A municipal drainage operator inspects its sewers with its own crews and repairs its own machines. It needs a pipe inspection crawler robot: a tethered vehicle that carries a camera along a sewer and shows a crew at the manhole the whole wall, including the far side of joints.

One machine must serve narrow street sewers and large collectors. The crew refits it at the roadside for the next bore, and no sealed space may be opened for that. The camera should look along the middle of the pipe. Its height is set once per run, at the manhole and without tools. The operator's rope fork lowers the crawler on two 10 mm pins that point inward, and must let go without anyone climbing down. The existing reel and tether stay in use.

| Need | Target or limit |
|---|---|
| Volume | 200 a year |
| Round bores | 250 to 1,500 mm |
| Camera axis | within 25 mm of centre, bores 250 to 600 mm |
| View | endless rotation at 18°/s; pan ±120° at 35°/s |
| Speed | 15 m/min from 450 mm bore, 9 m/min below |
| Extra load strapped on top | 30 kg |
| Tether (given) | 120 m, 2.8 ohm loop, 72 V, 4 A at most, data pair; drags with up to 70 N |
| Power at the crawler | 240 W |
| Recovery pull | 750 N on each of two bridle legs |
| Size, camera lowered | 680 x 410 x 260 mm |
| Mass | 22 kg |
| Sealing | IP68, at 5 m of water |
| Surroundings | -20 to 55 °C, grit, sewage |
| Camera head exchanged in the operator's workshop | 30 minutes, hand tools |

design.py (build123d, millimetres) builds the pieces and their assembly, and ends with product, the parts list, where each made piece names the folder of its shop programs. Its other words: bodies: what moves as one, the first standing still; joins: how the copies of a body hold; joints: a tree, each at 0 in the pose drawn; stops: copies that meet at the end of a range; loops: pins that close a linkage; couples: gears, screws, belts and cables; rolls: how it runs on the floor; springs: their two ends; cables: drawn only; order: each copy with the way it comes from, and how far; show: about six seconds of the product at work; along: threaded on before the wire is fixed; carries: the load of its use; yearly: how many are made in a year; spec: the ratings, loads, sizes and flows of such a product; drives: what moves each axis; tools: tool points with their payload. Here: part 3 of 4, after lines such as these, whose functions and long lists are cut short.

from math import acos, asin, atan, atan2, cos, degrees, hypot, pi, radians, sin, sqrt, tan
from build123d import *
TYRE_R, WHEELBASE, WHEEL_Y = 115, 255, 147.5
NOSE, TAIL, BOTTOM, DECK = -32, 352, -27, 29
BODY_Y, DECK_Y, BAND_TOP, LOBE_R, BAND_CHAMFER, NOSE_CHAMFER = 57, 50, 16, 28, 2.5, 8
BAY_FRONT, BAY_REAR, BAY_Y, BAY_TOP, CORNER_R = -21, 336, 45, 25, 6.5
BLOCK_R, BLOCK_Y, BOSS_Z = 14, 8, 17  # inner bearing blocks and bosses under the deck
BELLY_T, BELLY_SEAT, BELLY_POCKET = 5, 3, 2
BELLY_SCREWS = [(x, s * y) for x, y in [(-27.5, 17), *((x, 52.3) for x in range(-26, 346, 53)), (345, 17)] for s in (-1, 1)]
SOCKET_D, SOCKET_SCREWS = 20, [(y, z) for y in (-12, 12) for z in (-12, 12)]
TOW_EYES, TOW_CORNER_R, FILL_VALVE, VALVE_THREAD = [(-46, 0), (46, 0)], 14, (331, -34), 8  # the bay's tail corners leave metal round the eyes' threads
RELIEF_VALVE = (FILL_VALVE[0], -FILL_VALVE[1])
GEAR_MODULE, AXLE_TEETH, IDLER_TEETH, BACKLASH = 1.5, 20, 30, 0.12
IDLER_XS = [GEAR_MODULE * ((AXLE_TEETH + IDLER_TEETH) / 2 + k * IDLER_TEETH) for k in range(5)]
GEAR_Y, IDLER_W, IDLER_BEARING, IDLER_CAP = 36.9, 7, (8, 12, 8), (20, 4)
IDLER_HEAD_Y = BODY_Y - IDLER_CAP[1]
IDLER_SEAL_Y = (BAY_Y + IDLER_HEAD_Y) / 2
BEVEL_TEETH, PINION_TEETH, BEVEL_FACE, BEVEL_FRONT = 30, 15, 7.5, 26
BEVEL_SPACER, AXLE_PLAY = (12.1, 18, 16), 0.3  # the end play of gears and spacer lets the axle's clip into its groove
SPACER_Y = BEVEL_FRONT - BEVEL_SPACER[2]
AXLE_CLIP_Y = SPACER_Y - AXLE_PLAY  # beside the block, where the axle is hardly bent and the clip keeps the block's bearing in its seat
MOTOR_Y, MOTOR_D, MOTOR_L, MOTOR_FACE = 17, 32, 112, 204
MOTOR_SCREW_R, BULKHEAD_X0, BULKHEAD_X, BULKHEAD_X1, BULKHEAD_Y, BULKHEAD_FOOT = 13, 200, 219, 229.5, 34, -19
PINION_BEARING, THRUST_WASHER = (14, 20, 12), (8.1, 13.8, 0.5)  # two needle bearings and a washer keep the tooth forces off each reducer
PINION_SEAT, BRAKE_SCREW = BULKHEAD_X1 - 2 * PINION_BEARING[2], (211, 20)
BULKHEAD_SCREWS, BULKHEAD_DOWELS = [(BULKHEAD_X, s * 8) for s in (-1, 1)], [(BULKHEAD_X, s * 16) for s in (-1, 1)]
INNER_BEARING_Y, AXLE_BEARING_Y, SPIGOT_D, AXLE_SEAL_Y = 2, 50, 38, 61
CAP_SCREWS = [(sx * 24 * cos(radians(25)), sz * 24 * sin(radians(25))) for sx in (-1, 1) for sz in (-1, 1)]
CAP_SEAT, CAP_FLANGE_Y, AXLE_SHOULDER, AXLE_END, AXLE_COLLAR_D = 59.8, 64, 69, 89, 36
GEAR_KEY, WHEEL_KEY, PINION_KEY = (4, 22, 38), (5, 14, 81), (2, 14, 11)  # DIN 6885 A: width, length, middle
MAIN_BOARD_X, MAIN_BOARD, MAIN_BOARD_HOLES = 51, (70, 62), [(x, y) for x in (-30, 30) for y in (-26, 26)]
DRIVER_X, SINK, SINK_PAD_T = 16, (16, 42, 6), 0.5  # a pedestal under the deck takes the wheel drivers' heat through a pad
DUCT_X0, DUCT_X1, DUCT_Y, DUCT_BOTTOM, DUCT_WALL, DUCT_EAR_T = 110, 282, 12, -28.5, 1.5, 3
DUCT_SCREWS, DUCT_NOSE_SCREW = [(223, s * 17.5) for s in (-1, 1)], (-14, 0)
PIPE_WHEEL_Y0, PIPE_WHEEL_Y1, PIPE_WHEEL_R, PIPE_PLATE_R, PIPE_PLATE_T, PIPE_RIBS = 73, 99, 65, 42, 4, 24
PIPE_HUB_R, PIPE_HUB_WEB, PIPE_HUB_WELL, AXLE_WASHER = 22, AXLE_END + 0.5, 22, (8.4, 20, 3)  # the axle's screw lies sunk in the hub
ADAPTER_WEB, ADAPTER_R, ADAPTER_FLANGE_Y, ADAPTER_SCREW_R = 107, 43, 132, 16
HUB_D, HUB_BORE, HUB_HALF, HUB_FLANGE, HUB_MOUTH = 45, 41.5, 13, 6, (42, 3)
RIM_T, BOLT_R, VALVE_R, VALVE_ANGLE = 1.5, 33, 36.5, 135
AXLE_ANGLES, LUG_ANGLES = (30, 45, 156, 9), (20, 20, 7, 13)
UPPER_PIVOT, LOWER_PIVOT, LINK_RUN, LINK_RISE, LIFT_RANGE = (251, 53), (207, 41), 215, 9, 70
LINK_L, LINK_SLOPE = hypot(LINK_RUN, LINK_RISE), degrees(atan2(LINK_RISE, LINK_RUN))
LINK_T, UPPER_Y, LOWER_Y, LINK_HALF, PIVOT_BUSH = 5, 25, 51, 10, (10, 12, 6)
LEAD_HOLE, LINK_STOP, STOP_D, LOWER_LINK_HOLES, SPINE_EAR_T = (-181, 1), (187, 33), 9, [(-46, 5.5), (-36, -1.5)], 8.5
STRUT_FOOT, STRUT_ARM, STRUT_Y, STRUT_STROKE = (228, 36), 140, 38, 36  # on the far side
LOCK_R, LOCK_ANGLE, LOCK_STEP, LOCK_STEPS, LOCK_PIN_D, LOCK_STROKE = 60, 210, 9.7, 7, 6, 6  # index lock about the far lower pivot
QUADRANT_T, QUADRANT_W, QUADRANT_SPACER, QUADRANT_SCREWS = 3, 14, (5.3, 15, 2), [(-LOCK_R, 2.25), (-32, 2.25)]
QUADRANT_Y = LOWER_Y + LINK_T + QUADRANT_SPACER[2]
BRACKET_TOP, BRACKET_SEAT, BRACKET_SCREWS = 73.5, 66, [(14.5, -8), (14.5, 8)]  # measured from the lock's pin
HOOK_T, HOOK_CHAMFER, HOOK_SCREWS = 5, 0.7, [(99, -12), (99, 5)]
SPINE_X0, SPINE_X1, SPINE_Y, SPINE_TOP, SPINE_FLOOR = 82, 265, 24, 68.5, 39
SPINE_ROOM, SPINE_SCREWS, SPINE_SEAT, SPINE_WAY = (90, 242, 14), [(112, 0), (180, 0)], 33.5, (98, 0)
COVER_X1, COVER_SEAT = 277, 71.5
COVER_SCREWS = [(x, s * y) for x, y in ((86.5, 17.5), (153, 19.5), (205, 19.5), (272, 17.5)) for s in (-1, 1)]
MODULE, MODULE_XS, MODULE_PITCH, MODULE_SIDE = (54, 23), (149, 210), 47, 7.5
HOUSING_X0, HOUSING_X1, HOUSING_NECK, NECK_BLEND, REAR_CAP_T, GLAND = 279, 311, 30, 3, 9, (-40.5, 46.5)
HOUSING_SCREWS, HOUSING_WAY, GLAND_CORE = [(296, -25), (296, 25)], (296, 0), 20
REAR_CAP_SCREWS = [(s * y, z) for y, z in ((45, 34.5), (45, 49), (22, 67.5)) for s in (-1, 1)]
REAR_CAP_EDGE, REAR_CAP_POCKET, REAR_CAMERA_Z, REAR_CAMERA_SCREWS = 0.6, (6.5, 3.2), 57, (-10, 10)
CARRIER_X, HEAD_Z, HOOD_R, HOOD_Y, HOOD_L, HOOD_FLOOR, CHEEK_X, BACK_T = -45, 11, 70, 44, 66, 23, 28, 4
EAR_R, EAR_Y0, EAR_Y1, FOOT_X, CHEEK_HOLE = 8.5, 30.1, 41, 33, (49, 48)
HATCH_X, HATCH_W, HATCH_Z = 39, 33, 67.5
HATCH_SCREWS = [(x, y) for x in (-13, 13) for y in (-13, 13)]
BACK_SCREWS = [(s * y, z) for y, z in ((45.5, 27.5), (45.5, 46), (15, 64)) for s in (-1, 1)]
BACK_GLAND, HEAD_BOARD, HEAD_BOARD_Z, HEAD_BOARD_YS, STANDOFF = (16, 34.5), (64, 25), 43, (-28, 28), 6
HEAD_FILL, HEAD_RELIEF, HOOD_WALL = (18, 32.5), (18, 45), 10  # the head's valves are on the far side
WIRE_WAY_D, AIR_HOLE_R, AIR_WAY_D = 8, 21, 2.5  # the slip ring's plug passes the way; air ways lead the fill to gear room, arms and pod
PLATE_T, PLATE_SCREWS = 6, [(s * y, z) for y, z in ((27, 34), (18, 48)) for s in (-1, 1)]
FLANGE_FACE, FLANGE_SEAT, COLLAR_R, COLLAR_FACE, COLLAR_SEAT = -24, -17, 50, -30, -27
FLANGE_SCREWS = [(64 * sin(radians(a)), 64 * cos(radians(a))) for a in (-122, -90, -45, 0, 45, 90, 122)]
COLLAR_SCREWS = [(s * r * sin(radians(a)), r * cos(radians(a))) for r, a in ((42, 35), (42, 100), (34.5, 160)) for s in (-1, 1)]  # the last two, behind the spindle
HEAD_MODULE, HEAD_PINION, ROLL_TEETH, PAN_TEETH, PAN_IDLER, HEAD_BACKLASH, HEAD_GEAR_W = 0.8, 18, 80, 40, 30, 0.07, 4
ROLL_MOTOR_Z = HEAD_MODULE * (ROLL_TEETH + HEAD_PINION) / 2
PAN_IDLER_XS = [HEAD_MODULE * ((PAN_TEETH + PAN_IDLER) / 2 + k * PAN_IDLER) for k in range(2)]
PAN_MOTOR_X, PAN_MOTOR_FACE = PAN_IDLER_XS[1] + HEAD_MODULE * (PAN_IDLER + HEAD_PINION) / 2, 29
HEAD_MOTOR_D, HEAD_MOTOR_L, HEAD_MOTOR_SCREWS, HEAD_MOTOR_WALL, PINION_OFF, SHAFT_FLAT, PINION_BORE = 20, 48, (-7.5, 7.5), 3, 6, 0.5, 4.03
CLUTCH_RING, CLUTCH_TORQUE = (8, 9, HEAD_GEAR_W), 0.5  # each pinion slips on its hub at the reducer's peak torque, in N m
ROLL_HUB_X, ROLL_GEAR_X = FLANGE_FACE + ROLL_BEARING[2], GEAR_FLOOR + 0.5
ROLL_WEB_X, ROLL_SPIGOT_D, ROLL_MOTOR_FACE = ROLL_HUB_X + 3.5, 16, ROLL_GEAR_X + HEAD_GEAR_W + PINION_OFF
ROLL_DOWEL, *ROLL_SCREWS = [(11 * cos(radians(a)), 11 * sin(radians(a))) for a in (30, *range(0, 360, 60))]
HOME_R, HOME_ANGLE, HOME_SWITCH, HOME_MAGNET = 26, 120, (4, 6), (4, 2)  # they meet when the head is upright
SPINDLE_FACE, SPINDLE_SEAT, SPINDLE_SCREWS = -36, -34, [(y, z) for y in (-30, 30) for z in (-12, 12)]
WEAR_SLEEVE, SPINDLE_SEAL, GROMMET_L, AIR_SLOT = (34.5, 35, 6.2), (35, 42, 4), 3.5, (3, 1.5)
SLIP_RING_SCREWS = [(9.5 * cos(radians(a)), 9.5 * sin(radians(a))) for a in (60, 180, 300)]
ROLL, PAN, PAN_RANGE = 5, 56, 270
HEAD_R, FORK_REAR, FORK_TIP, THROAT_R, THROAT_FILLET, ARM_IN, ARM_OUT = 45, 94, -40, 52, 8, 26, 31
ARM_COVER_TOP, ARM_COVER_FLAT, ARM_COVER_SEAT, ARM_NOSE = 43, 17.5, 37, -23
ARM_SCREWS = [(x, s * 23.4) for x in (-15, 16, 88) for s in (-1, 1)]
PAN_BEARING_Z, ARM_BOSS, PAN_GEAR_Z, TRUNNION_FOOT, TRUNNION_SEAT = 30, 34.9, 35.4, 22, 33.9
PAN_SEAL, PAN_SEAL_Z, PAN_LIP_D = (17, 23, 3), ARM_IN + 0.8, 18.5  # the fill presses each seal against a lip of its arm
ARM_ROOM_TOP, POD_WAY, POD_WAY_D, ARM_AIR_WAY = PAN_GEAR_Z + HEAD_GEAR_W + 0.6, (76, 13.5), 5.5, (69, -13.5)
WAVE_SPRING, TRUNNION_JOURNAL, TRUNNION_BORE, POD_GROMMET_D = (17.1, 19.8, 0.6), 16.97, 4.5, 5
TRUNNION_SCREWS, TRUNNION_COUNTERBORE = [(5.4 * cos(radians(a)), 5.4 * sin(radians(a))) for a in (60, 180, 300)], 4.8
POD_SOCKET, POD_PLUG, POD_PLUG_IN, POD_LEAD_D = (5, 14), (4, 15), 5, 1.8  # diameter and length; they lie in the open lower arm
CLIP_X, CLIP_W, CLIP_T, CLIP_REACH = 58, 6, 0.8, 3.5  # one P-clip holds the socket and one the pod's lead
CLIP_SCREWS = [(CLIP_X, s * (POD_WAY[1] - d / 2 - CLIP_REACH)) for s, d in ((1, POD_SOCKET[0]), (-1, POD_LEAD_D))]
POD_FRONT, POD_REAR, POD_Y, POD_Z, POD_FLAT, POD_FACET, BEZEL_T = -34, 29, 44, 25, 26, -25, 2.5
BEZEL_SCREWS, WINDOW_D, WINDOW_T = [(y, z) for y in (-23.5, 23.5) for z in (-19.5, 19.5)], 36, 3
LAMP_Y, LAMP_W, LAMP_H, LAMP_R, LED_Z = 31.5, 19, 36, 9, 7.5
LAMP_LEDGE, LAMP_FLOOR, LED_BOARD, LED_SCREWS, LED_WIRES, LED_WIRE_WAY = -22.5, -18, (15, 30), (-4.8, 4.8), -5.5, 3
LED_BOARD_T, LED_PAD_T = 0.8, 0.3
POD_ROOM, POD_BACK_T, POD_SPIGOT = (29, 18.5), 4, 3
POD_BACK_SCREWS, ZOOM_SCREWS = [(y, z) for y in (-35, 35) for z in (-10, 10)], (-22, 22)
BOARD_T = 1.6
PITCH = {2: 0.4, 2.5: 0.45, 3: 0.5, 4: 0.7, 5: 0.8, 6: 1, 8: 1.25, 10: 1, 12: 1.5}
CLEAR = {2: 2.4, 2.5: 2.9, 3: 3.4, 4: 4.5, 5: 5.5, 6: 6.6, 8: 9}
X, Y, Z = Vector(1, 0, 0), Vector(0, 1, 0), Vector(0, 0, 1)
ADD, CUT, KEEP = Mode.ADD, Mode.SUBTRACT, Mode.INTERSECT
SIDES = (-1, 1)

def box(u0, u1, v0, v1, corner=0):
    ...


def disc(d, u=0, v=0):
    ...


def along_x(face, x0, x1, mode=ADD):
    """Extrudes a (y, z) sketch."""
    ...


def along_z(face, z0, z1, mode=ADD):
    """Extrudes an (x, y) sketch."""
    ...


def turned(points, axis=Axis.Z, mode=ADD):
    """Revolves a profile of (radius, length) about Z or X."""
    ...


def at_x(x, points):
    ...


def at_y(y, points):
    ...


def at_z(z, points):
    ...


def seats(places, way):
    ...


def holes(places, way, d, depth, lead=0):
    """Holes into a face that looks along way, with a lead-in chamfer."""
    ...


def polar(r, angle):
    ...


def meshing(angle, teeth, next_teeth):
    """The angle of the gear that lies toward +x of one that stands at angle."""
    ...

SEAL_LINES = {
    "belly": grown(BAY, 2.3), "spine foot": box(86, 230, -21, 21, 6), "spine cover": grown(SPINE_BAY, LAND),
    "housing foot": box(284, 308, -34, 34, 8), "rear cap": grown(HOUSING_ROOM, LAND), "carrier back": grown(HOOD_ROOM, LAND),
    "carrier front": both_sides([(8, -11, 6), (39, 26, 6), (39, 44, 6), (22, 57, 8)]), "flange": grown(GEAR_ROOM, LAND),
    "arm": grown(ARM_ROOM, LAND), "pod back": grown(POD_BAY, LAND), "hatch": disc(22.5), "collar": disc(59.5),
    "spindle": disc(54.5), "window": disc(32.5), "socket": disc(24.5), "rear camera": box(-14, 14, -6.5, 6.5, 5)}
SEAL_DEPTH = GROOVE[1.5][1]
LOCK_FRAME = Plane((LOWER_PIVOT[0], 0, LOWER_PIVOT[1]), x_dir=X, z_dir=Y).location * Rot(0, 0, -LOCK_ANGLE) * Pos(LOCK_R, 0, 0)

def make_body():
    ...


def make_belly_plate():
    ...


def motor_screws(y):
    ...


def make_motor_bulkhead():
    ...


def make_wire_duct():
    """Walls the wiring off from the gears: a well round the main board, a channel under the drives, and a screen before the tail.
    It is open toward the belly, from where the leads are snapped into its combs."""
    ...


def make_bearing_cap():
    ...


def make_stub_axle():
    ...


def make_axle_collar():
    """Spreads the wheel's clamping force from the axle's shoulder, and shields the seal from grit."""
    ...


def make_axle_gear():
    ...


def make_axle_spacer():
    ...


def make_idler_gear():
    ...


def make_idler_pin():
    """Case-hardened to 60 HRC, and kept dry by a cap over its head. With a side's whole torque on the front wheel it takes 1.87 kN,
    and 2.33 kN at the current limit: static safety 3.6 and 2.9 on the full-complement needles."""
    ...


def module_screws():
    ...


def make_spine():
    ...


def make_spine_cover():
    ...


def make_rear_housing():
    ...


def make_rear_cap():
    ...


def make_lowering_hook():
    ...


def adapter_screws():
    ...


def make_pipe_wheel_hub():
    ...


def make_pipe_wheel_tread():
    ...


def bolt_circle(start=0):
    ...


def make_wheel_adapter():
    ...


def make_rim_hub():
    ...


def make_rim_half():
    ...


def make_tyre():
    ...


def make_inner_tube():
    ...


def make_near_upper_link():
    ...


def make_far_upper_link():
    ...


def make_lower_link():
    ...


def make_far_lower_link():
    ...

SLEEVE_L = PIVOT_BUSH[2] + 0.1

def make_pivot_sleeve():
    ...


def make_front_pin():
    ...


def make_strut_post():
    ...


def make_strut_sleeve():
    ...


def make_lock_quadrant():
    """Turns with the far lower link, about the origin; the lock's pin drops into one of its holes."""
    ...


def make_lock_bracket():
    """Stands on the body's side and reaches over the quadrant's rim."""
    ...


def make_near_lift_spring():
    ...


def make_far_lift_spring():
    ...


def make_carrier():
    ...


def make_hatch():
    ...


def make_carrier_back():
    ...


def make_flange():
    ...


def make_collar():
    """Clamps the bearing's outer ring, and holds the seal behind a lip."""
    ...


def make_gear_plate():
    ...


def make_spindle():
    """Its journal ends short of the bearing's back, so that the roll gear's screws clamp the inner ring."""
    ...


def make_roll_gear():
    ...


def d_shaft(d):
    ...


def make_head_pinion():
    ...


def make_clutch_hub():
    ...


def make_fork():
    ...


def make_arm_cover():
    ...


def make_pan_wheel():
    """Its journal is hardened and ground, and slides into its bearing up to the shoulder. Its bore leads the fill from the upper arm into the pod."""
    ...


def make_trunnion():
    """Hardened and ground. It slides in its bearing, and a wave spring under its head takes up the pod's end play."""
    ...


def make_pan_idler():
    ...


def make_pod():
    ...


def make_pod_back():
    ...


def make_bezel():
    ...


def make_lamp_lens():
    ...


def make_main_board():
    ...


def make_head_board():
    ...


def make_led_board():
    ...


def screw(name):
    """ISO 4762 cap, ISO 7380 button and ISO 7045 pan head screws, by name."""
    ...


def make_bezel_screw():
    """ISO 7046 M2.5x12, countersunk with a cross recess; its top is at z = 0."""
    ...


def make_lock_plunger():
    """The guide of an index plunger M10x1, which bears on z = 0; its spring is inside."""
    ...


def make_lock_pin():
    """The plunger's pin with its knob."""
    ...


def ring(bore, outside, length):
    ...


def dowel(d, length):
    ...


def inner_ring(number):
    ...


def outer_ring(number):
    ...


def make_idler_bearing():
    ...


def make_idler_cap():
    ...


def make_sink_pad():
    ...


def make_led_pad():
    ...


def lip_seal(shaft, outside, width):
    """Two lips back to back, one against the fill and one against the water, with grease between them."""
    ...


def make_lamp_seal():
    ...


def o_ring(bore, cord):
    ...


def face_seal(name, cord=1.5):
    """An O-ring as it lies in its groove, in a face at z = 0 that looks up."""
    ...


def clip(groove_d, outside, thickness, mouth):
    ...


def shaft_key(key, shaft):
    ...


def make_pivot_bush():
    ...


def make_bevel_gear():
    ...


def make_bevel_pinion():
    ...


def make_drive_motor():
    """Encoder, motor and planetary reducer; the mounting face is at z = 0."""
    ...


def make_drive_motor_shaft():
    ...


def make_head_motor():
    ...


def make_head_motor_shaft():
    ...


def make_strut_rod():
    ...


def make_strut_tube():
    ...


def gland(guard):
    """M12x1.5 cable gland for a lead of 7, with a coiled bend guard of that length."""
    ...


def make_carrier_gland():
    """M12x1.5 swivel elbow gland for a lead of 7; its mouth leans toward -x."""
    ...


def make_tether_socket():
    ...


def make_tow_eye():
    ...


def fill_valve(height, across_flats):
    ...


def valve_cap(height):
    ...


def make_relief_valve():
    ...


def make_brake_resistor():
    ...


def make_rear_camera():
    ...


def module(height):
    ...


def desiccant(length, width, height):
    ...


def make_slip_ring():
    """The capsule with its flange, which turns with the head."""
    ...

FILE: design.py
def make_pod_socket():
    """Its mouth is at z = 0 and looks up; four fingers latch in the plug's groove."""
    (d, length), bore = POD_SOCKET, POD_PLUG[0] / 2 + 0.02
    with BuildPart() as socket:
        turned([(0, -length), (d / 2, -length, -0.5), (d / 2, 0), (bore, 0), (bore - 0.32, -0.5), (bore, -0.9), (bore, -POD_PLUG_IN + 1.5), (0, -POD_PLUG_IN + 1.5)])
        along_z(d_shaft(3.24), -POD_PLUG_IN, -POD_PLUG_IN + 1.5, CUT)
        for angle in (45, 135):
            along_z(Rot(0, 0, angle) * box(-d, d, -0.2, 0.2), -3, 0, CUT)
    return socket.part


def make_pod_plug():
    """Slim enough to pass the pod's wall and the trunnion."""
    r, back = POD_PLUG[0] / 2, POD_PLUG[1] - POD_PLUG_IN
    with BuildPart() as plug:
        turned([(0, -POD_PLUG_IN + 1.5), (r, -POD_PLUG_IN + 1.5, -0.4), (r, -0.92), (r - 0.33, -0.5), (r, 0.02), (r, back, -0.5), (0, back)])
        along_z(d_shaft(3.2), -POD_PLUG_IN + 0.1, -POD_PLUG_IN + 1.5)
    return plug.part


def p_clip(d):
    """Lies on z = 0 and holds a round of d along x; its screw is toward -y."""
    r = d / 2 + CLIP_T
    with BuildPart() as part:
        along_x(disc(2 * r, 0, r), -CLIP_W / 2, CLIP_W / 2)
        along_z(box(-CLIP_W / 2, CLIP_W / 2, -d / 2 - CLIP_REACH - 3, 0), 0, 2 * CLIP_T)
        along_x(disc(d, 0, r), -CLIP_W / 2, CLIP_W / 2, CUT)
        holes([Vector(0, -d / 2 - CLIP_REACH, 0)], -Z, CLEAR[2.5], 2 * CLIP_T)
    return part.part


def make_home_magnet():
    with BuildPart() as magnet:
        along_z(disc(HOME_MAGNET[0]), 0, HOME_MAGNET[1])
    return magnet.part


def make_zoom_block():
    back = POD_REAR - POD_SPIGOT
    with BuildPart() as block:
        along_x(box(-17, 17, -14, 16, -3), POD_FRONT + 10, back)
        along_x(box(-26, 26, -5, 5, 2), back - 2.5, back)
        front = POD_FRONT + WINDOW_T + 0.6
        turned([(0, front + 1), (5, front + 1.4), (8, front + 2.4), (8, front + 1.2), (10.5, front + 1.2), (10.5, front), (13.5, front), (13.5, POD_FRONT + 10), (0, POD_FRONT + 10)], Axis.X)
        holes(at_x(back, [(y, 0) for y in ZOOM_SCREWS]), X, CLEAR[2.5], 2.5)
    return block.part


def make_lamp_optic():
    with BuildPart() as optic:
        turned([(2.9, 0), (3.8, 0), (6.4, 4.6), (6.4, 5.4), (0, 5.4), (0, 2.8), (2.9, 2.8)])
    return optic.part


def make_window():
    with BuildPart() as glass:
        turned([(0, 0), (WINDOW_D / 2, 0, -0.2), (WINDOW_D / 2, WINDOW_T, -0.2), (0, WINDOW_T)])
    return glass.part


# ---------------------------------------------------------------- places

def frame(origin, x_dir, z_dir):
    return Plane(origin, x_dir=x_dir, z_dir=z_dir).location


def up(z):
    return Pos(0, 0, z)


def side_frame(point, side):
    """On the middle plane at (x, z) of the chassis, with its own z pointing out to that side."""
    return CHASSIS * frame((point[0], 0, point[1]), X, side * Y)


def facing(x, way, y=0, z=0):
    """On a cross face that looks along way * x, with its own y up."""
    return frame((x, y, z), way * Y, way * X)


def on(base, places, way):
    return [base * seat for seat in seats(places, way)]


def idler_angles(angle):
    angles = [meshing(angle, AXLE_TEETH, IDLER_TEETH)]
    for _ in IDLER_XS[1:]:
        angles.append(meshing(angles[-1], IDLER_TEETH, IDLER_TEETH))
    return angles


def pinion_angle(angle):
    """In mesh with a bevel gear that stands at angle, and with its key near upright."""
    pitch = 360 / PINION_TEETH
    return 90 - pitch / 2 + (pitch - 90 - angle * BEVEL_TEETH / PINION_TEETH) % pitch


FLIP = Rot(180, 0, 0)
CHASSIS = up(TYRE_R)
CORNERS = [(x, s) for x in (0, WHEELBASE) for s in SIDES]
CAPS = [side_frame((x, 0), s) for x, s in CORNERS]
AXLES = [cap * Rot(0, 0, angle) for cap, angle in zip(CAPS, AXLE_ANGLES)]
IDLER_PINS = [side_frame((x, 0), s) for s in SIDES for x in IDLER_XS]
IDLERS = [pin * Rot(0, 0, angle) for pin, angle in zip(IDLER_PINS, idler_angles(AXLE_ANGLES[0]) + idler_angles(AXLE_ANGLES[1]))]
MOTORS = [CHASSIS * frame((MOTOR_FACE, s * MOTOR_Y, 0), Y, X) for s in SIDES]
PINIONS = [CHASSIS * frame((WHEELBASE, s * MOTOR_Y, 0), s * Y, -X) * Rot(0, 0, pinion_angle(angle)) for s, angle in zip(SIDES, AXLE_ANGLES[2:])]
MOTOR_SHAFTS = [pinion * up(WHEELBASE - MOTOR_FACE) * FLIP for pinion in PINIONS]
UPPER_FRONT, LOWER_FRONT = ((x - LINK_RUN, z + LINK_RISE) for x, z in (UPPER_PIVOT, LOWER_PIVOT))
PIVOTS = [side_frame(point, s) * up(y - 1) for point, y in ((UPPER_PIVOT, UPPER_Y), (LOWER_PIVOT, LOWER_Y), (LOWER_FRONT, LOWER_Y)) for s in SIDES]
UPPER_LINK, LOWER_LINK = (side_frame(point, -1) * Rot(0, 0, -LINK_SLOPE) for point in (UPPER_PIVOT, LOWER_PIVOT))
FRONT_PIN = side_frame(UPPER_FRONT, -1)
STRUT_HEAD = tuple(a + b for a, b in zip(UPPER_PIVOT, polar(STRUT_ARM, 180 - LINK_SLOPE)))
STRUT = side_frame(STRUT_FOOT, -1) * up(-STRUT_Y) * Rot(0, 0, degrees(atan2(STRUT_HEAD[1] - STRUT_FOOT[1], STRUT_HEAD[0] - STRUT_FOOT[0])))
STRUT_ENDS = [side_frame(point, 1) for point in (STRUT_FOOT, STRUT_HEAD)]
LOCK, QUADRANT = CHASSIS * LOCK_FRAME, LOWER_LINK * up(-QUADRANT_Y - QUADRANT_T)
CARRIER = CHASSIS * Pos(CARRIER_X, 0, HEAD_Z)
AXIAL = CARRIER * frame((0, 0, 0), Z, X)
SPINDLE = AXIAL * Rot(0, 0, ROLL)
FORK = CARRIER * Rot(ROLL, 0, 0) * Pos(SPINDLE_FACE - FORK_REAR, 0, 0)
POD = FORK * Rot(0, 0, PAN)
ARMS, TRUNNIONS = [FORK, FORK * FLIP], [POD, POD * FLIP]
PAN_ANGLES = [meshing(PAN, PAN_TEETH, PAN_IDLER)]
PAN_ANGLES += [meshing(PAN_ANGLES[0], PAN_IDLER, PAN_IDLER)]
HEAD_MOTORS = [CARRIER * frame((ROLL_MOTOR_FACE, 0, ROLL_MOTOR_Z), Z, -X), FORK * Pos(PAN_MOTOR_X, 0, PAN_MOTOR_FACE)]
HEAD_SHAFTS = [motor * Rot(0, 0, angle) for motor, angle in zip(HEAD_MOTORS, (-meshing(ROLL, ROLL_TEETH, HEAD_PINION), meshing(PAN_ANGLES[1], PAN_IDLER, HEAD_PINION)))]
CLUTCHES = [shaft * up(z) for shaft, z in zip(HEAD_SHAFTS, (PINION_OFF, PAN_GEAR_Z - PAN_MOTOR_FACE))]
LED_BOARDS = [POD * frame((LAMP_FLOOR - LED_PAD_T, s * LAMP_Y, 0), s * Y, -X) for s in SIDES]
CLIPS = [FORK * frame((CLIP_X, s * POD_WAY[1], -ARM_OUT), -s * X, -Z) for s in (1, -1)]
SOCKET_Z, SOCKET_MOUTH = -ARM_OUT - CLIP_T - POD_SOCKET[0] / 2, CLIP_X - 9
POD_CONNECTOR = FORK * frame((SOCKET_MOUTH, POD_WAY[1], SOCKET_Z), Z, -X)
MAIN_BOARD_AT = CHASSIS * Pos(MAIN_BOARD_X, 0, BOSS_Z) * FLIP
HEAD_BOARD_AT = CARRIER * facing(HOOD_L - STANDOFF, -1, 0, HEAD_BOARD_Z)
HATCH = CARRIER * Pos(HATCH_X, 0, HATCH_Z)
SOCKET = CHASSIS * facing(TAIL, 1)
REAR_CAMERA = CHASSIS * facing(HOUSING_X1 + REAR_CAP_T, 1, 0, REAR_CAMERA_Z)
VALVE = CHASSIS * Pos(*FILL_VALVE, DECK)
HEAD_VALVES = [CARRIER * frame((x, HOOD_Y, z), X, Y) for x, z in (HEAD_FILL, HEAD_RELIEF)]
CARRIER_GLAND = CARRIER * facing(HOOD_L + BACK_T + 3, 1, *BACK_GLAND)
BRAKE_RESISTOR = CHASSIS * frame((*BRAKE_SCREW, BULKHEAD_FOOT), Y, -Z)
GUARD_L, RING_Z = 22.4, 0.75 - SEAL_DEPTH
RIM_FACE = WHEEL_Y + HUB_FLANGE / 2 + RIM_T

if __name__ == "__main__":
    bearing_cap, stub_axle, axle_gear, axle_spacer, idler_gear, idler_pin = make_bearing_cap(), make_stub_axle(), make_axle_gear(), make_axle_spacer(), make_idler_gear(), make_idler_pin()
    pipe_hub, pipe_tread, adapter, rim_hub, rim_half, tyre, tube = make_pipe_wheel_hub(), make_pipe_wheel_tread(), make_wheel_adapter(), make_rim_hub(), make_rim_half(), make_tyre(), make_inner_tube()
    bevel_gear, bevel_pinion, drive_motor, drive_shaft, head_motor, head_shaft = make_bevel_gear(), make_bevel_pinion(), make_drive_motor(), make_drive_motor_shaft(), make_head_motor(), make_head_motor_shaft()
    hook, axle_collar, pivot_sleeve, pivot_bush, tow_eye = make_lowering_hook(), make_axle_collar(), make_pivot_sleeve(), make_pivot_bush(), make_tow_eye()
    head_pinion, clutch_hub, pan_idler, arm_cover, lamp_lens, led_board = make_head_pinion(), make_clutch_hub(), make_pan_idler(), make_arm_cover(), make_lamp_lens(), make_led_board()
    assembly = Compound(children=[
        CHASSIS * make_body(),  # Body-1
        CHASSIS * make_belly_plate(),  # Belly plate-1
        CHASSIS * up(BOTTOM) * FLIP * face_seal("belly", 2),  # Belly seal-1
        *[p * s for s in [screw("ISO7380 M3x10")] for p in on(CHASSIS, at_z(BOTTOM - BELLY_SEAT, BELLY_SCREWS), -Z)],  # Belly screw

        CHASSIS * Pos(BAY_REAR - 18, 0, BOTTOM - BELLY_POCKET) * desiccant(30, 60, 8),  # Desiccant pack-1
        *[p * bearing_cap for p in CAPS],  # Bearing cap
        *[p * up(53.55) * s for s in [o_ring(35.7, 1.5)] for p in CAPS],  # Cap seal
        *[p * Pos(x, y, CAP_SEAT) * s for s in [screw("ISO4762 M4x10")] for p in CAPS for x, y in CAP_SCREWS],  # Cap screw
        *[p * up(AXLE_SEAL_Y) * s for s in [lip_seal(20, 28, 6)] for p in CAPS],  # Axle seal
        *[p * up(AXLE_BEARING_Y) * s for s in [outer_ring("6002")] for p in CAPS],  # Axle bearing outer
        *[p * up(AXLE_BEARING_Y) * s for s in [inner_ring("6002")] for p in CAPS],  # Axle bearing inner
        *[p * up(INNER_BEARING_Y) * s for s in [outer_ring("6801")] for p in CAPS],  # Block bearing outer
        *[p * up(INNER_BEARING_Y) * s for s in [inner_ring("6801")] for p in CAPS],  # Block bearing inner
        *[p * stub_axle for p in AXLES],  # Stub axle
        *[p * s for s in [shaft_key(GEAR_KEY, 12)] for p in AXLES],  # Gear key
        *[p * s for s in [shaft_key(WHEEL_KEY, 17)] for p in AXLES],  # Wheel key
        *[p * up(GEAR_Y) * axle_gear for p in AXLES],  # Axle gear
        *[p * up(SPACER_Y) * axle_spacer for p in AXLES[:2]],  # Axle spacer
        *[p * up(MOTOR_Y) * bevel_gear for p in AXLES[2:]],  # Bevel gear
        *[p * up(SPACER_Y) * s for s in [ring(*BEVEL_SPACER)] for p in AXLES[2:]],  # Bevel spacer
        *[p * Pos(0, 0, AXLE_CLIP_Y - 1.12) * Rot(0, 0, -90 * side) * s for s in [clip(9, 18.5, 1.1, 7.6)] for p, (_, side) in zip(CAPS, CORNERS)],  # Axle clip
        *[p * idler_pin for p in IDLER_PINS],  # Idler pin
        *[p * up(IDLER_SEAL_Y) * s for s in [o_ring(12.4, 1)] for p in IDLER_PINS],  # Idler pin seal
        *[p * up(IDLER_HEAD_Y) * s for s in [make_idler_cap()] for p in IDLER_PINS],  # Idler cap
        *[p * up(GEAR_Y + 0.5) * idler_gear for p in IDLERS],  # Idler gear
        *[p * up(GEAR_Y) * s for s in [make_idler_bearing()] for p in IDLERS],  # Idler bearing
        *[side_frame((x, 0), side) * up(GEAR_Y - 0.82) * Rot(0, 0, -90 * side) * s for s in [clip(6, 12, 0.7, 5.3)] for side in SIDES for x in IDLER_XS],  # Idler clip
        CHASSIS * make_motor_bulkhead(),  # Motor bulkhead-1
        *[p * drive_motor for p in MOTORS],  # Drive motor
        *[p * drive_shaft for p in MOTOR_SHAFTS],  # Drive motor shaft
        *[p * s for s in [screw("ISO7380 M3x30")] for y in (-MOTOR_Y, MOTOR_Y) for p in on(CHASSIS, at_x(BULKHEAD_X1, motor_screws(y)), X)],  # Drive motor screw
        *[p * bevel_pinion for p in PINIONS],  # Bevel pinion
        *[p * s for s in [shaft_key(PINION_KEY, 8)] for p in MOTOR_SHAFTS],  # Pinion key
        *[p * up(PINION_SEAT - MOTOR_FACE + z) * s for s in [ring(*PINION_BEARING)] for z in (0, PINION_BEARING[2]) for p in MOTORS],  # Pinion bearing
        *[p * up(PINION_SEAT - MOTOR_FACE) * s for s in [ring(*THRUST_WASHER)] for p in MOTORS],  # Thrust washer
        *[CHASSIS * Pos(x, y, BAY_TOP - 4) * s for s in [dowel(4, 12)] for x, y in BULKHEAD_DOWELS],  # Bulkhead dowel
        BRAKE_RESISTOR * make_brake_resistor(),  # Brake resistor-1
        BRAKE_RESISTOR * up(3.2) * screw("ISO7045 M3x8"),  # Brake resistor screw-1
        MAIN_BOARD_AT * make_main_board(),  # Main board-1
        *[MAIN_BOARD_AT * Pos(x, y, BOARD_T) * s for s in [screw("ISO7045 M3x8")] for x, y in MAIN_BOARD_HOLES],  # Main board screw
        CHASSIS * Pos(MAIN_BOARD_X + DRIVER_X, 0, BOSS_Z) * make_sink_pad(),  # Driver pad-1
        CHASSIS * make_wire_duct(),  # Wire duct-1
        *[p * s for s in [screw("ISO7045 M3x8")] for p in on(CHASSIS, at_z(BULKHEAD_FOOT - DUCT_EAR_T, DUCT_SCREWS) + at_z(-BLOCK_R - DUCT_EAR_T, [DUCT_NOSE_SCREW]), -Z)],  # Duct screw
        SOCKET * make_tether_socket(),  # Tether socket-1
        SOCKET * up(-RING_Z) * o_ring(23, 1.5),  # Socket seal-1
        *[SOCKET * Pos(y, z, 3) * s for s in [screw("ISO4762 M3x10")] for y, z in SOCKET_SCREWS],  # Socket screw
        *[CHASSIS * frame((TAIL, y, z), Z, X) * tow_eye for y, z in TOW_EYES],  # Tow eye
        VALVE * fill_valve(25, 12),  # Fill valve-1
        VALVE * up(16) * valve_cap(18),  # Fill valve cap-1
        *[p * s for s in [make_relief_valve()] for p in (CHASSIS * Pos(*RELIEF_VALVE, DECK), HEAD_VALVES[1])],  # Relief valve
        *[side_frame((0, 0), -1) * up(z) * hook for z in (BODY_Y, -BODY_Y - HOOK_T)],  # Lowering hook
        *[p * s for s in [screw("ISO7380 M5x12")] for side in SIDES for p in on(CHASSIS, at_y(side * (BODY_Y + HOOK_T), HOOK_SCREWS), side * Y)],  # Hook screw
        CHASSIS * make_spine(),  # Spine-1
        CHASSIS * up(DECK) * FLIP * face_seal("spine foot"),  # Spine foot seal-1
        *[p * s for s in [screw("ISO4762 M5x16")] for p in on(CHASSIS, at_z(SPINE_SEAT, SPINE_SCREWS + BULKHEAD_SCREWS), Z)],  # Spine screw
        CHASSIS * Pos(MODULE_XS[0], 0, SPINE_FLOOR) * module(13),  # Converter-1
        CHASSIS * Pos(MODULE_XS[1], 0, SPINE_FLOOR) * module(10),  # Tether modem-1
        *[p * s for s in [screw("ISO4762 M4x8")] for p in on(CHASSIS, at_z(SPINE_FLOOR + 3, module_screws()), Z)],  # Module screw
        CHASSIS * up(SPINE_TOP) * face_seal("spine cover"),  # Spine cover seal-1
        CHASSIS * make_spine_cover(),  # Spine cover-1
        *[p * s for s in [screw("ISO7045 M3x10")] for p in on(CHASSIS, at_z(COVER_SEAT, COVER_SCREWS), Z)],  # Spine cover screw
        CHASSIS * make_rear_housing(),  # Rear housing-1
        CHASSIS * up(DECK) * FLIP * face_seal("housing foot"),  # Housing foot seal-1
        *[p * s for s in [screw("ISO4762 M5x12")] for p in on(CHASSIS, at_z(BAY_TOP, HOUSING_SCREWS), -Z)],  # Housing screw
        CHASSIS * facing(HOUSING_X0, -1, *GLAND) * Rot(0, 0, 30) * gland(GUARD_L),  # Rear gland-1
        CHASSIS * facing(HOUSING_X1, 1) * face_seal("rear cap"),  # Rear cap seal-1
        CHASSIS * make_rear_cap(),  # Rear cap-1
        *[p * s for s in [screw("ISO4762 M3x12")] for p in on(CHASSIS, at_x(HOUSING_X1 + REAR_CAP_T - REAR_CAP_POCKET[1], REAR_CAP_SCREWS), X)],  # Rear cap screw
        REAR_CAMERA * make_rear_camera(),  # Rear camera-1
        REAR_CAMERA * face_seal("rear camera"),  # Rear camera seal-1
        *[REAR_CAMERA * Pos(y, 0, -REAR_CAP_T) * FLIP * s for s in [screw("ISO4762 M3x14")] for y in REAR_CAMERA_SCREWS],  # Rear camera screw
        *[p * up(AXLE_SHOULDER) * axle_collar for p in AXLES],  # Axle collar
        *[p * up(PIPE_WHEEL_Y0) * pipe_hub for p in AXLES],  # Pipe wheel hub
        *[p * up(PIPE_WHEEL_Y0) * pipe_tread for p in AXLES],  # Pipe wheel tread
        *[p * adapter for p in AXLES],  # Wheel adapter
        *[p * Pos(x, y, ADAPTER_WEB) * s for s in [screw("ISO4762 M5x16")] for p in AXLES for x, y in adapter_screws()],  # Adapter screw
        *[p * up(PIPE_HUB_WEB) * s for s in [ring(*AXLE_WASHER)] for p in AXLES],  # Axle washer
        *[p * up(PIPE_HUB_WEB + AXLE_WASHER[2]) * s for s in [screw("ISO7380 M8x16")] for p in AXLES],  # Axle screw
        *[p * up(WHEEL_Y) * rim_hub for p in AXLES],  # Rim hub
        *[p * up(WHEEL_Y) * turn * up(HUB_FLANGE / 2) * rim_half for turn in (FLIP, Pos()) for p in AXLES],  # Rim half
        *[side_frame((x, 0), -1) * up(-s * WHEEL_Y) * Rot(0, 0, angle) * tyre for (x, s), angle in zip(CORNERS, LUG_ANGLES)],  # Tyre
        *[p * up(WHEEL_Y) * Rot(0, 0, VALVE_ANGLE) * tube for p in AXLES],  # Inner tube
        *[p * Pos(x, y, RIM_FACE) * s for s in [ring(8.1, 12.7, 2)] for p in AXLES for x, y in bolt_circle()],  # Rim washer
        *[p * Pos(x, y, RIM_FACE + 2) * s for s in [screw("ISO4762 M8x22")] for p in AXLES for x, y in bolt_circle()],  # Rim screw
        UPPER_LINK * up(UPPER_Y) * make_near_upper_link(),  # Near upper link-1
        UPPER_LINK * up(-UPPER_Y - LINK_T) * make_far_upper_link(),  # Far upper link-1
        LOWER_LINK * up(LOWER_Y) * make_lower_link(),  # Lower link-1
        LOWER_LINK * up(-LOWER_Y - LINK_T) * make_far_lower_link(),  # Far lower link-1
        *[p * pivot_bush for p in PIVOTS + [side_frame(UPPER_FRONT, s) * up(UPPER_Y + LINK_T) * FLIP for s in SIDES]],  # Pivot bush
        *[p * pivot_sleeve for p in PIVOTS],  # Pivot sleeve
        *[p * up(SLEEVE_L + 2) * s for s in [screw("ISO7380 M6x16")] for p in PIVOTS],  # Pivot screw
        *[side_frame(LINK_STOP, side) * up(DECK_Y) * s for s in [ring(4.3, STOP_D, 3)] for side in SIDES],  # Link stop
        *[side_frame(LINK_STOP, side) * up(DECK_Y + 3) * s for s in [screw("ISO7380 M4x8")] for side in SIDES],  # Link stop screw
        FRONT_PIN * make_front_pin(),  # Front pin-1
        FRONT_PIN * up(-EAR_Y1 - 1.12) * Rot(0, 0, -90) * clip(8, 16, 1, 6.9),  # Front pin clip-1
        CHASSIS * Pos(UPPER_FRONT[0], 0, UPPER_FRONT[1]) * make_near_lift_spring(),  # Near lift spring-1
        CHASSIS * Pos(UPPER_FRONT[0], 0, UPPER_FRONT[1]) * make_far_lift_spring(),  # Far lift spring-1
        STRUT * make_strut_rod(),  # Strut rod-1
        STRUT * make_strut_tube(),  # Strut tube-1
        STRUT_ENDS[0] * up(SPINE_Y) * make_strut_post(),  # Strut post-1
        STRUT_ENDS[1] * up(UPPER_Y + LINK_T) * make_strut_sleeve(),  # Strut sleeve-1
        STRUT_ENDS[0] * up(STRUT_Y + 3.1) * screw("ISO7380 M5x25"),  # Strut post screw-1
        STRUT_ENDS[1] * up(STRUT_Y + 3.1) * screw("ISO7380 M5x16"),  # Strut sleeve screw-1
        QUADRANT * make_lock_quadrant(),  # Lock quadrant-1
        *[QUADRANT * Pos(x, y, QUADRANT_T) * s for s in [ring(*QUADRANT_SPACER)] for x, y in QUADRANT_SCREWS],  # Quadrant spacer
        *[QUADRANT * Pos(x, y) * FLIP * s for s in [screw("ISO7380 M5x10")] for x, y in QUADRANT_SCREWS],  # Quadrant screw
        LOCK * make_lock_bracket(),  # Lock bracket-1
        *[LOCK * Pos(u, v, BRACKET_SEAT) * s for s in [screw("ISO4762 M5x16")] for u, v in BRACKET_SCREWS],  # Lock bracket screw
        LOCK * up(BRACKET_TOP) * make_lock_plunger(),  # Lock plunger-1
        LOCK * up(BRACKET_TOP) * make_lock_pin(),  # Lock pin-1
        CARRIER * make_carrier(),  # Carrier-1
        HEAD_VALVES[0] * fill_valve(18, 11),  # Head valve-1
        HEAD_VALVES[0] * up(9) * valve_cap(12),  # Head valve cap-1
        *[p * s for s in [desiccant(18, 16, 5)] for p in (CARRIER * Pos(28, 20, HOOD_FLOOR + 5), POD * frame((12, POD_ROOM[0], 0), X, -Y))],  # Head desiccant
        HATCH * make_hatch(),  # Hatch-1
        HATCH * up(RING_Z) * o_ring(21, 1.5),  # Hatch seal-1
        *[HATCH * Pos(x, y, 1.8) * s for s in [screw("ISO7380 M2.5x6")] for x, y in HATCH_SCREWS],  # Hatch screw
        CARRIER * make_carrier_back(),  # Carrier back-1
        CARRIER * facing(HOOD_L, 1) * face_seal("carrier back"),  # Carrier back seal-1
        *[p * s for s in [screw("ISO4762 M3x12")] for p in on(CARRIER, at_x(HOOD_L + BACK_T, BACK_SCREWS), X)],  # Carrier back screw
        CARRIER_GLAND * make_carrier_gland(),  # Carrier gland-1
        HEAD_BOARD_AT * make_head_board(),  # Head board-1
        *[HEAD_BOARD_AT * Pos(x, 0, BOARD_T) * s for s in [screw("ISO7045 M2.5x6")] for x in HEAD_BOARD_YS],  # Head board screw
        CARRIER * facing(0, -1) * face_seal("carrier front"),  # Carrier front seal-1
        CARRIER * make_gear_plate(),  # Gear plate-1
        *[p * s for s in [screw("ISO4762 M4x16")] for p in on(CARRIER, at_x(HOOD_WALL, PLATE_SCREWS), X)],  # Gear plate screw
        CARRIER * make_flange(),  # Flange-1
        CARRIER * facing(-PLATE_T, 1) * face_seal("flange"),  # Flange seal-1
        *[p * s for s in [screw("ISO4762 M3x16")] for p in on(CARRIER, at_x(FLANGE_SEAT, FLANGE_SCREWS), -X)],  # Flange screw
        CARRIER * make_collar(),  # Collar-1
        AXIAL * up(FLANGE_FACE - RING_Z) * o_ring(58, 1.5),  # Collar seal-1
        *[p * s for s in [screw("ISO4762 M3x8")] for p in on(CARRIER, at_x(COLLAR_SEAT, COLLAR_SCREWS), -X)],  # Collar screw
        AXIAL * up(FLANGE_FACE - 4.5) * lip_seal(*SPINDLE_SEAL),  # Spindle lip seal-1
        AXIAL * up(FLANGE_FACE) * outer_ring("RB3010"),  # Front bearing outer-1
        AXIAL * up(FLANGE_FACE) * inner_ring("RB3010"),  # Front bearing inner-1
        *[p * head_motor for p in HEAD_MOTORS],  # Head motor
        *[p * head_shaft for p in HEAD_SHAFTS],  # Head motor shaft
        *[p * Pos(0, y, HEAD_MOTOR_WALL) * s for s in [screw("ISO7380 M2.5x6")] for p in HEAD_MOTORS for y in HEAD_MOTOR_SCREWS],  # Head motor screw
        *[p * clutch_hub for p in CLUTCHES],  # Clutch hub
        *[p * s for s in [ring(CLUTCH_RING[0] - 0.04, CLUTCH_RING[1] + 0.04, CLUTCH_RING[2])] for p in CLUTCHES],  # Clutch ring
        *[p * head_pinion for p in CLUTCHES],  # Head pinion
        SPINDLE * make_spindle(),  # Spindle-1
        SPINDLE * up(COLLAR_FACE - 0.8) * ring(WEAR_SLEEVE[0] - 0.03, *WEAR_SLEEVE[1:]),  # Wear sleeve-1
        SPINDLE * Pos(*ROLL_DOWEL, ROLL_WEB_X - 10) * dowel(4, 10),  # Roll gear dowel-1
        SPINDLE * make_roll_gear(),  # Roll gear-1
        *[SPINDLE * Pos(x, y, ROLL_WEB_X) * s for s in [screw("ISO4762 M3x10")] for x, y in ROLL_SCREWS],  # Roll gear screw
        SPINDLE * Pos(*polar(HOME_R, HOME_ANGLE - 90), ROLL_GEAR_X + HEAD_GEAR_W - HOME_MAGNET[1]) * make_home_magnet(),  # Home magnet-1
        CARRIER * facing(-0.5, -1, *polar(HOME_R, HOME_ANGLE)) * dowel(*HOME_SWITCH),  # Home switch-1
        SPINDLE * up(SPINDLE_FACE + RING_Z) * o_ring(53, 1.5),  # Spindle seal-1
        *[SPINDLE * Pos(z, y, SPINDLE_SEAT) * s for s in [screw("ISO4762 M3x8")] for y, z in SPINDLE_SCREWS],  # Spindle screw
        SPINDLE * up(SPINDLE_FACE - 2) * make_slip_ring(),  # Slip ring-1
        AXIAL * up(SPINDLE_FACE + 18.1) * ring(2.4, 5, 17.6),  # Slip ring stub-1
        AXIAL * up(-GROMMET_L) * ring(4.8, WIRE_WAY_D + 0.2, GROMMET_L),  # Slip ring grommet-1
        *[SPINDLE * Pos(x, y, SPINDLE_FACE - 3.5) * FLIP * s for s in [screw("ISO4762 M2x5")] for x, y in SLIP_RING_SCREWS],  # Slip ring screw
        FORK * make_fork(),  # Fork-1
        *[p * arm_cover for p in ARMS],  # Arm cover
        *[p * up(ARM_OUT) * s for s in [face_seal("arm")] for p in ARMS],  # Arm seal
        *[p * Pos(x, y, ARM_COVER_SEAT) * s for s in [screw("ISO7045 M3x10")] for p in ARMS for x, y in ARM_SCREWS],  # Arm cover screw
        *[p * up(PAN_SEAL_Z) * s for s in [lip_seal(*PAN_SEAL)] for p in ARMS],  # Trunnion lip seal
        *[p * up(PAN_BEARING_Z) * s for s in [outer_ring("6803")] for p in ARMS],  # Pan bearing outer
        *[p * up(PAN_BEARING_Z) * s for s in [inner_ring("6803")] for p in ARMS],  # Pan bearing inner
        *[FORK * Pos(x, 0, ARM_BOSS - 5.4) * s for s in [dowel(4, 10)] for x in PAN_IDLER_XS],  # Pan idler pin
        *[FORK * Pos(x, 0, PAN_GEAR_Z) * Rot(0, 0, angle) * pan_idler for x, angle in zip(PAN_IDLER_XS, PAN_ANGLES)],  # Pan idler
        TRUNNIONS[0] * make_pan_wheel(),  # Pan wheel-1
        TRUNNIONS[1] * make_trunnion(),  # Trunnion-1
        TRUNNIONS[1] * up(PAN_BEARING_Z + 5) * ring(*WAVE_SPRING),  # Wave spring-1
        TRUNNIONS[1] * up(POD_ROOM[1]) * ring(POD_LEAD_D, POD_GROMMET_D + 0.2, GROMMET_L),  # Pod grommet-1
        POD_CONNECTOR * make_pod_socket(),  # Pod socket-1
        POD_CONNECTOR * make_pod_plug(),  # Pod plug-1
        CLIPS[0] * p_clip(POD_SOCKET[0]),  # Socket clip-1
        CLIPS[1] * p_clip(POD_LEAD_D),  # Lead clip-1
        *[p * s for s in [screw("ISO7380 M2.5x6")] for p in on(FORK, at_z(-ARM_OUT - 2 * CLIP_T, CLIP_SCREWS), -Z)],  # Clip screw
        *[p * up(23.55) * s for s in [o_ring(15.4, 1)] for p in TRUNNIONS],  # Trunnion seal
        *[p * Pos(x, y, TRUNNION_SEAT) * s for s in [screw("ISO4762 M2.5x16")] for p in TRUNNIONS for x, y in TRUNNION_SCREWS],  # Trunnion screw
        POD * make_pod(),  # Pod-1
        POD * make_pod_back(),  # Pod back-1
        POD * facing(POD_REAR, 1) * face_seal("pod back"),  # Pod back seal-1
        *[p * s for s in [screw("ISO7380 M2.5x8")] for p in on(POD, at_x(POD_REAR + POD_BACK_T - 2, POD_BACK_SCREWS), X)],  # Pod back screw
        POD * make_zoom_block(),  # Zoom block-1
        *[p * s for s in [screw("ISO4762 M2.5x6")] for p in on(POD, at_x(POD_REAR - POD_SPIGOT - 2.5, [(y, 0) for y in ZOOM_SCREWS]), -X)],  # Zoom block screw
        POD * facing(POD_FRONT + WINDOW_T, -1) * make_window(),  # Window-1
        POD * facing(POD_FRONT + WINDOW_T, -1) * up(RING_Z) * o_ring(31, 1.5),  # Window seal-1
        POD * facing(POD_FRONT, -1) * make_bezel(),  # Bezel-1
        *[p * s for s in [make_bezel_screw()] for p in on(POD, at_x(POD_FRONT - BEZEL_T, BEZEL_SCREWS), -X)],  # Bezel screw
        *[p * lamp_lens for p in TRUNNIONS],  # Lamp lens
        *[p * s for s in [make_lamp_seal()] for p in TRUNNIONS],  # Lamp seal
        *[p * up(-LED_PAD_T) * s for s in [make_led_pad()] for p in LED_BOARDS],  # LED pad
        *[p * led_board for p in LED_BOARDS],  # LED board
        *[p * Pos(u, 0, LED_BOARD_T) * s for s in [screw("ISO7045 M2x4")] for p in LED_BOARDS for u in LED_SCREWS],  # LED board screw
        *[p * Pos(0, y, LED_BOARD_T) * s for s in [make_lamp_optic()] for p in LED_BOARDS for y in (-LED_Z, LED_Z)],  # Lamp optic
    ])


# ---------------------------------------------------------------- product

def copies(name, *numbers):
    return [f"{name}-{k}" for k in numbers or [1]]


def many(name, count, first=1):
    return copies(name, *range(first, first + count))


def ones(*names):
    return [f"{name}-1" for name in names]


def each(k, *names):
    return [f"{name}-{k}" for name in names]


def xyz(vector):
    return [round(v, 4) for v in vector]


def spot(base, x=0, y=0, z=0):
    return xyz((base * Pos(x, y, z)).position)


def heading(base, way=Z):
    return xyz((base * Pos(way)).position - base.position)


def made(name, material, finish, **more):
    return {name: {"folder": name.lower().replace(" ", "_"), "material": material, "finish": finish, **more}}


def bought(names, what, finish=None, **more):
    return {name: {"bought": what, **({"finish": finish} if finish else {}), **more} for name in names.split(", ")}


def thread(male, d, start, end, pitch=None):
    return {"male": male, "d": d, "pitch": pitch or PITCH[d], "from": list(start), "to": list(end)}


def cord_seal(names, line, cord=1.5):
    return bought(names, f"O-ring NBR 70, bore {round(SEAL_LINES[line].outer_wire().length / pi - cord)}, cord {cord}", "black rubber", material="rubber NBR")


def hinge(name, base, moves, place, axis, **more):
    return {"name": name, "type": "hinge", "on": base, "moves": moves, "at": spot(place), "axis": xyz(axis), **more}


def put(names, way=None, travel=40, path=None):
    step = {"put": [names] if isinstance(names, str) else names}
    return step | ({"path": [xyz(move) for move in path]} if path else {"from": xyz(way), "travel": travel} if way is not None else {})


def group(name, *steps):
    return {"group": name, "steps": list(steps)}


def way_of(base, way=Z):
    return Vector(heading(base, way))


ALU, STAINLESS, GEAR_STEEL, BRASS = "aluminium 6061-T6", "stainless steel 303", "case-hardening steel 16MnCr5", "brass C360"
SILVER, GREY, BLACK, STEEL = "aluminium", "#85878a anodised aluminium", "#1e1f21 anodised aluminium", "stainless steel"
DARK = "#55575a anodised aluminium"
RUBBER = {"finish": "black rubber", "material": "rubber NBR"}
WHEELS = ["front left wheel", "front right wheel", "rear left wheel", "rear right wheel"]
SIDE_NAMES = ["left", "right"]
IDLER_NAMES = [f"{side} idler {k + 1}" for side in SIDE_NAMES for k in range(len(IDLER_XS))]
DRIVE_MOTOR = "planetary gear motor 24 V 60 W, 32 mm, high-torque reducer 159:1, 7 N m at 50 rpm, with encoder"
HEAD_MOTOR = "planetary gear motor 24 V 2 W, 20 mm, 490:1, 16 rpm, with encoder"

GAS_STRUT = f"stainless gas strut 200 N, 15 x 6, stroke {STRUT_STROKE}, with eyes"
LOCK_PLUNGER = f"index plunger M10x1, stainless, sprung pin {LOCK_PIN_D}, stroke {LOCK_STROKE}, with knob and rest position"
HEAD_VALVE = "short tank valve M8 with sealing ring, Schrader 8V1, with cap"
ROLL_RING = "crossed roller bearing RB3010, 30 x 55 x 10, static rating 8.36 kN"
ROTARY_SEAL = "double-acting rotary seal {}, two energised lips greased between, 2 bar"

PIECES = {
    **made("Body", ALU, DARK), **made("Belly plate", ALU, DARK), **made("Motor bulkhead", ALU, SILVER), **made("Bearing cap", ALU, SILVER),
    **made("Stub axle", "stainless steel 420", STEEL), **made("Axle gear", GEAR_STEEL, "steel"), **made("Axle spacer", ALU, SILVER), **made("Idler gear", GEAR_STEEL, "steel"),
    **made("Idler pin", GEAR_STEEL, "steel"), **made("Axle collar", "stainless steel 420", STEEL), **made("Spine", ALU, GREY), **made("Spine cover", ALU, BLACK), **made("Rear housing", ALU, SILVER), **made("Rear cap", ALU, SILVER),
    **made("Lowering hook", "stainless steel 304", STEEL), **made("Pipe wheel hub", ALU, SILVER), **made("Pipe wheel tread", "rubber NR", "black rubber"),
    **made("Wheel adapter", ALU, SILVER), **made("Rim hub", ALU, SILVER), **made("Rim half", "steel DC01", "#2f86ee paint"),
    **made("Near upper link", ALU, GREY), **made("Far upper link", ALU, GREY), **made("Lower link", ALU, GREY), **made("Pivot sleeve", STAINLESS, "blackened steel"),
    **made("Front pin", STAINLESS, STEEL), **made("Strut post", STAINLESS, STEEL), **made("Strut sleeve", STAINLESS, STEEL),
    **made("Far lower link", ALU, GREY), **made("Lock quadrant", "stainless steel 304", STEEL), **made("Lock bracket", ALU, DARK), **made("Clutch hub", STAINLESS, STEEL),
    **made("Near lift spring", "stainless spring steel 301", STEEL), **made("Far lift spring", "stainless spring steel 301", STEEL),
    **made("Carrier", ALU, SILVER), **made("Hatch", ALU, SILVER), **made("Carrier back", ALU, SILVER), **made("Gear plate", ALU, SILVER), **made("Flange", ALU, SILVER),
    **made("Collar", ALU, SILVER), **made("Spindle", ALU, BLACK), **made("Roll gear", BRASS, "brass"), **made("Head pinion", STAINLESS, STEEL),
    **made("Fork", ALU, SILVER), **made("Arm cover", ALU, SILVER), **made("Pan wheel", "stainless steel 420", STEEL), **made("Trunnion", "stainless steel 420", STEEL), **made("Pan idler", BRASS, "brass"),
    **made("Pod", ALU, SILVER), **made("Pod back", ALU, SILVER), **made("Bezel", ALU, BLACK), **made("Lamp lens", "acrylic", "clear"),
    **made("Main board", "FR4", "green plastic"), **made("Head board", "FR4", "green plastic"), **made("LED board", "FR4", "white plastic"), **made("Wire duct", "PA12", "white plastic"),
    **bought("Tyre", "pneumatic lug tyre 230 x 70 - 4 with inner tube and valve", "#1d1d1d rubber", material="rubber NR", grams=680),
    **bought("Inner tube", "pneumatic lug tyre 230 x 70 - 4 with inner tube and valve", "#1d1d1d rubber", material="rubber NR", grams=110),
    **bought("Drive motor", DRIVE_MOTOR, "blackened steel", grams=480, threads=[thread(False, 3, (x, y, 0), (x, y, -7.5)) for x, y in motor_screws(0)]),
    **bought("Drive motor shaft", DRIVE_MOTOR, "steel", grams=15),
    **bought("Head motor", HEAD_MOTOR, "steel", grams=55, threads=[thread(False, 2.5, (0, y, 0), (0, y, -4.5)) for y in HEAD_MOTOR_SCREWS]),
    **bought("Head motor shaft", HEAD_MOTOR, "steel", grams=2),
    **bought("Bevel gear", "straight bevel gear m1.5 z30, case-hardened, bore 12 with keyway", "steel", material=GEAR_STEEL, grams=64),
    **bought("Bevel pinion", "straight bevel pinion m1.5 z15, case-hardened, bore 8 with keyway, long hub ground to 14 h5", "steel", material=GEAR_STEEL, grams=34),
    **bought("Strut rod", GAS_STRUT, "chrome", grams=25), **bought("Strut tube", GAS_STRUT, "black paint", grams=45),
    **bought("Slip ring", "capsule slip ring 12.4 mm, 18 ways of 2 A", "black plastic", grams=10), **bought("Slip ring stub", "capsule slip ring 12.4 mm, 18 ways of 2 A", "black plastic", grams=1),
    **bought("Zoom block", "10x zoom block camera, 1/4 inch CCD, 12 V 3 W", "#9a9c9e plastic", grams=95),
    **bought("Home switch", "Hall switch 3.3 V, barrel 4 x 6, three leads", "black plastic", grams=0.5), **bought("Home magnet", "MAGNET 4x2"),
    **bought("Window", "toughened glass disc 36 x 3", "clear", material="glass", grams=8),
    **bought("Lamp optic", "collimator 13 mm, 60 degrees, self-adhesive", "#e4ebe6 plastic", material="PC", grams=0.4),
    **bought("Rear camera", "rear view camera IP68 with two LEDs, 12 V 1 W", "#66686b paint", grams=30, threads=[thread(False, 3, (x, 0, 0), (x, 0, 6.5)) for x in REAR_CAMERA_SCREWS]),
    **bought("Converter", "DC-DC converter 43-154 V to 24 V 240 W, with input fuse", "black plastic", grams=45),
    **bought("Tether modem", "two-wire video and data modem 24 V 2 W", "black plastic", grams=20),
    **bought("Tether socket", "keyed six-pin flange socket IP68, 125 V 10 A", STEEL, grams=60),
    **bought("Tow eye", "eye bolt M8 stainless, 140 kg", STEEL, grams=47, threads=[thread(True, 8, (0, 0, 0), (0, 0, -13))]),
    **bought("Fill valve", "tank valve M8 with sealing ring, Schrader 8V1, with cap", "brass", grams=14, threads=[thread(True, 8, (0, 0, 0), (0, 0, -VALVE_THREAD))]),
    **bought("Fill valve cap", "tank valve M8 with sealing ring, Schrader 8V1, with cap", "black plastic", grams=1),
    **bought("Head valve", HEAD_VALVE, "brass", grams=10, threads=[thread(True, 8, (0, 0, 0), (0, 0, -VALVE_THREAD))]), **bought("Head valve cap", HEAD_VALVE, "black plastic", grams=1),
    **bought("Relief valve", "relief valve M8 with sealing ring, IP68, opens at 1.2 bar", STEEL, grams=6, threads=[thread(True, 8, (0, 0, 0), (0, 0, -VALVE_THREAD))]),
    **bought("Lock plunger", LOCK_PLUNGER, STEEL, grams=7, threads=[thread(True, 10, (0, 0, 0), (0, 0, -10))]), **bought("Lock pin", LOCK_PLUNGER, "black plastic", grams=8),
    **bought("Brake resistor", "power resistor TO-220, 15 ohm 50 W, on a plugged lead", "black plastic", grams=2),
    **bought("Rear gland", "cable gland M12x1.5 IP68 with coiled bend guard", "chrome", grams=22, threads=[thread(True, 12, (0, 0, 0), (0, 0, -7))]),
    **bought("Carrier gland", "swivel elbow cable gland M12x1.5 IP68", "chrome", grams=18, threads=[thread(True, 12, (0, 0, 0), (0, 0, -7))]),
    **bought("Slip ring grommet", "split grommet 5 x 8 x 3.5, silicone", "black rubber", material="silicone", grams=0.1),
    **bought("Pod socket", "keyed latching nano circular in-line socket, 11 ways of 1 A", "black plastic", grams=0.6),
    **bought("Pod plug", "keyed latching nano circular in-line plug, 11 ways of 1 A", "brass", grams=0.6),
    **bought("Pod grommet", "split grommet 1.8 x 5 x 3.5, silicone", "black rubber", material="silicone", grams=0.1),
    **bought("Socket clip", "nylon P-clip 5 mm", "white plastic", grams=0.2), **bought("Lead clip", "nylon P-clip 1.8 mm", "white plastic", grams=0.1),
    **bought("Driver pad", "insulating thermal pad 16 x 42 x 0.5, 3 W/mK, self-adhesive", "grey plastic", grams=1),
    **bought("LED pad", "insulating thermal pad 15 x 30 x 0.3, 3 W/mK, 4 kV, adhesive on both sides", "grey plastic", grams=0.4),
    **bought("Bezel screw", "countersunk screw ISO 7046 M2.5x12, stainless", STEEL, grams=0.5, threads=[thread(True, 2.5, (0, 0, -1.5), (0, 0, -12))]),
    **bought("Clutch ring", f"tolerance ring 8 x 9 x 4 as slip clutch, {CLUTCH_TORQUE} N m", STEEL, material="stainless spring steel 301", grams=0.2),
    **bought("Wave spring", "wave spring 17 x 20, free height 1.6, 40 N as fitted", STEEL, material="stainless spring steel 301", grams=0.1),
    **bought("Wear sleeve", "shaft wear sleeve 34.5 x 35 x 6, hard stainless, ground", STEEL, material="stainless steel 420", grams=1),
    **bought("Head desiccant", "self-adhesive silica gel pack 1 g", "white plastic", grams=1),
    **bought("Desiccant pack", "self-adhesive silica gel pack 10 g", "white plastic", grams=10),
    **bought("Axle bearing outer, Axle bearing inner", "BEARING 6002"), **bought("Block bearing outer, Block bearing inner", "BEARING 6801"),
    **bought("Front bearing outer", ROLL_RING, "steel", grams=80), **bought("Front bearing inner", ROLL_RING, "steel", grams=40),
    **bought("Pan bearing outer, Pan bearing inner", "BEARING 6803"),
    **bought("Idler bearing", "full-complement drawn cup needle bearing HN0808, 8 x 12 x 8, static rating 6.7 kN, greased", "steel", grams=3),
    **bought("Idler cap", "sealing cap 20 x 4, steel cup in NBR", **RUBBER, grams=2),
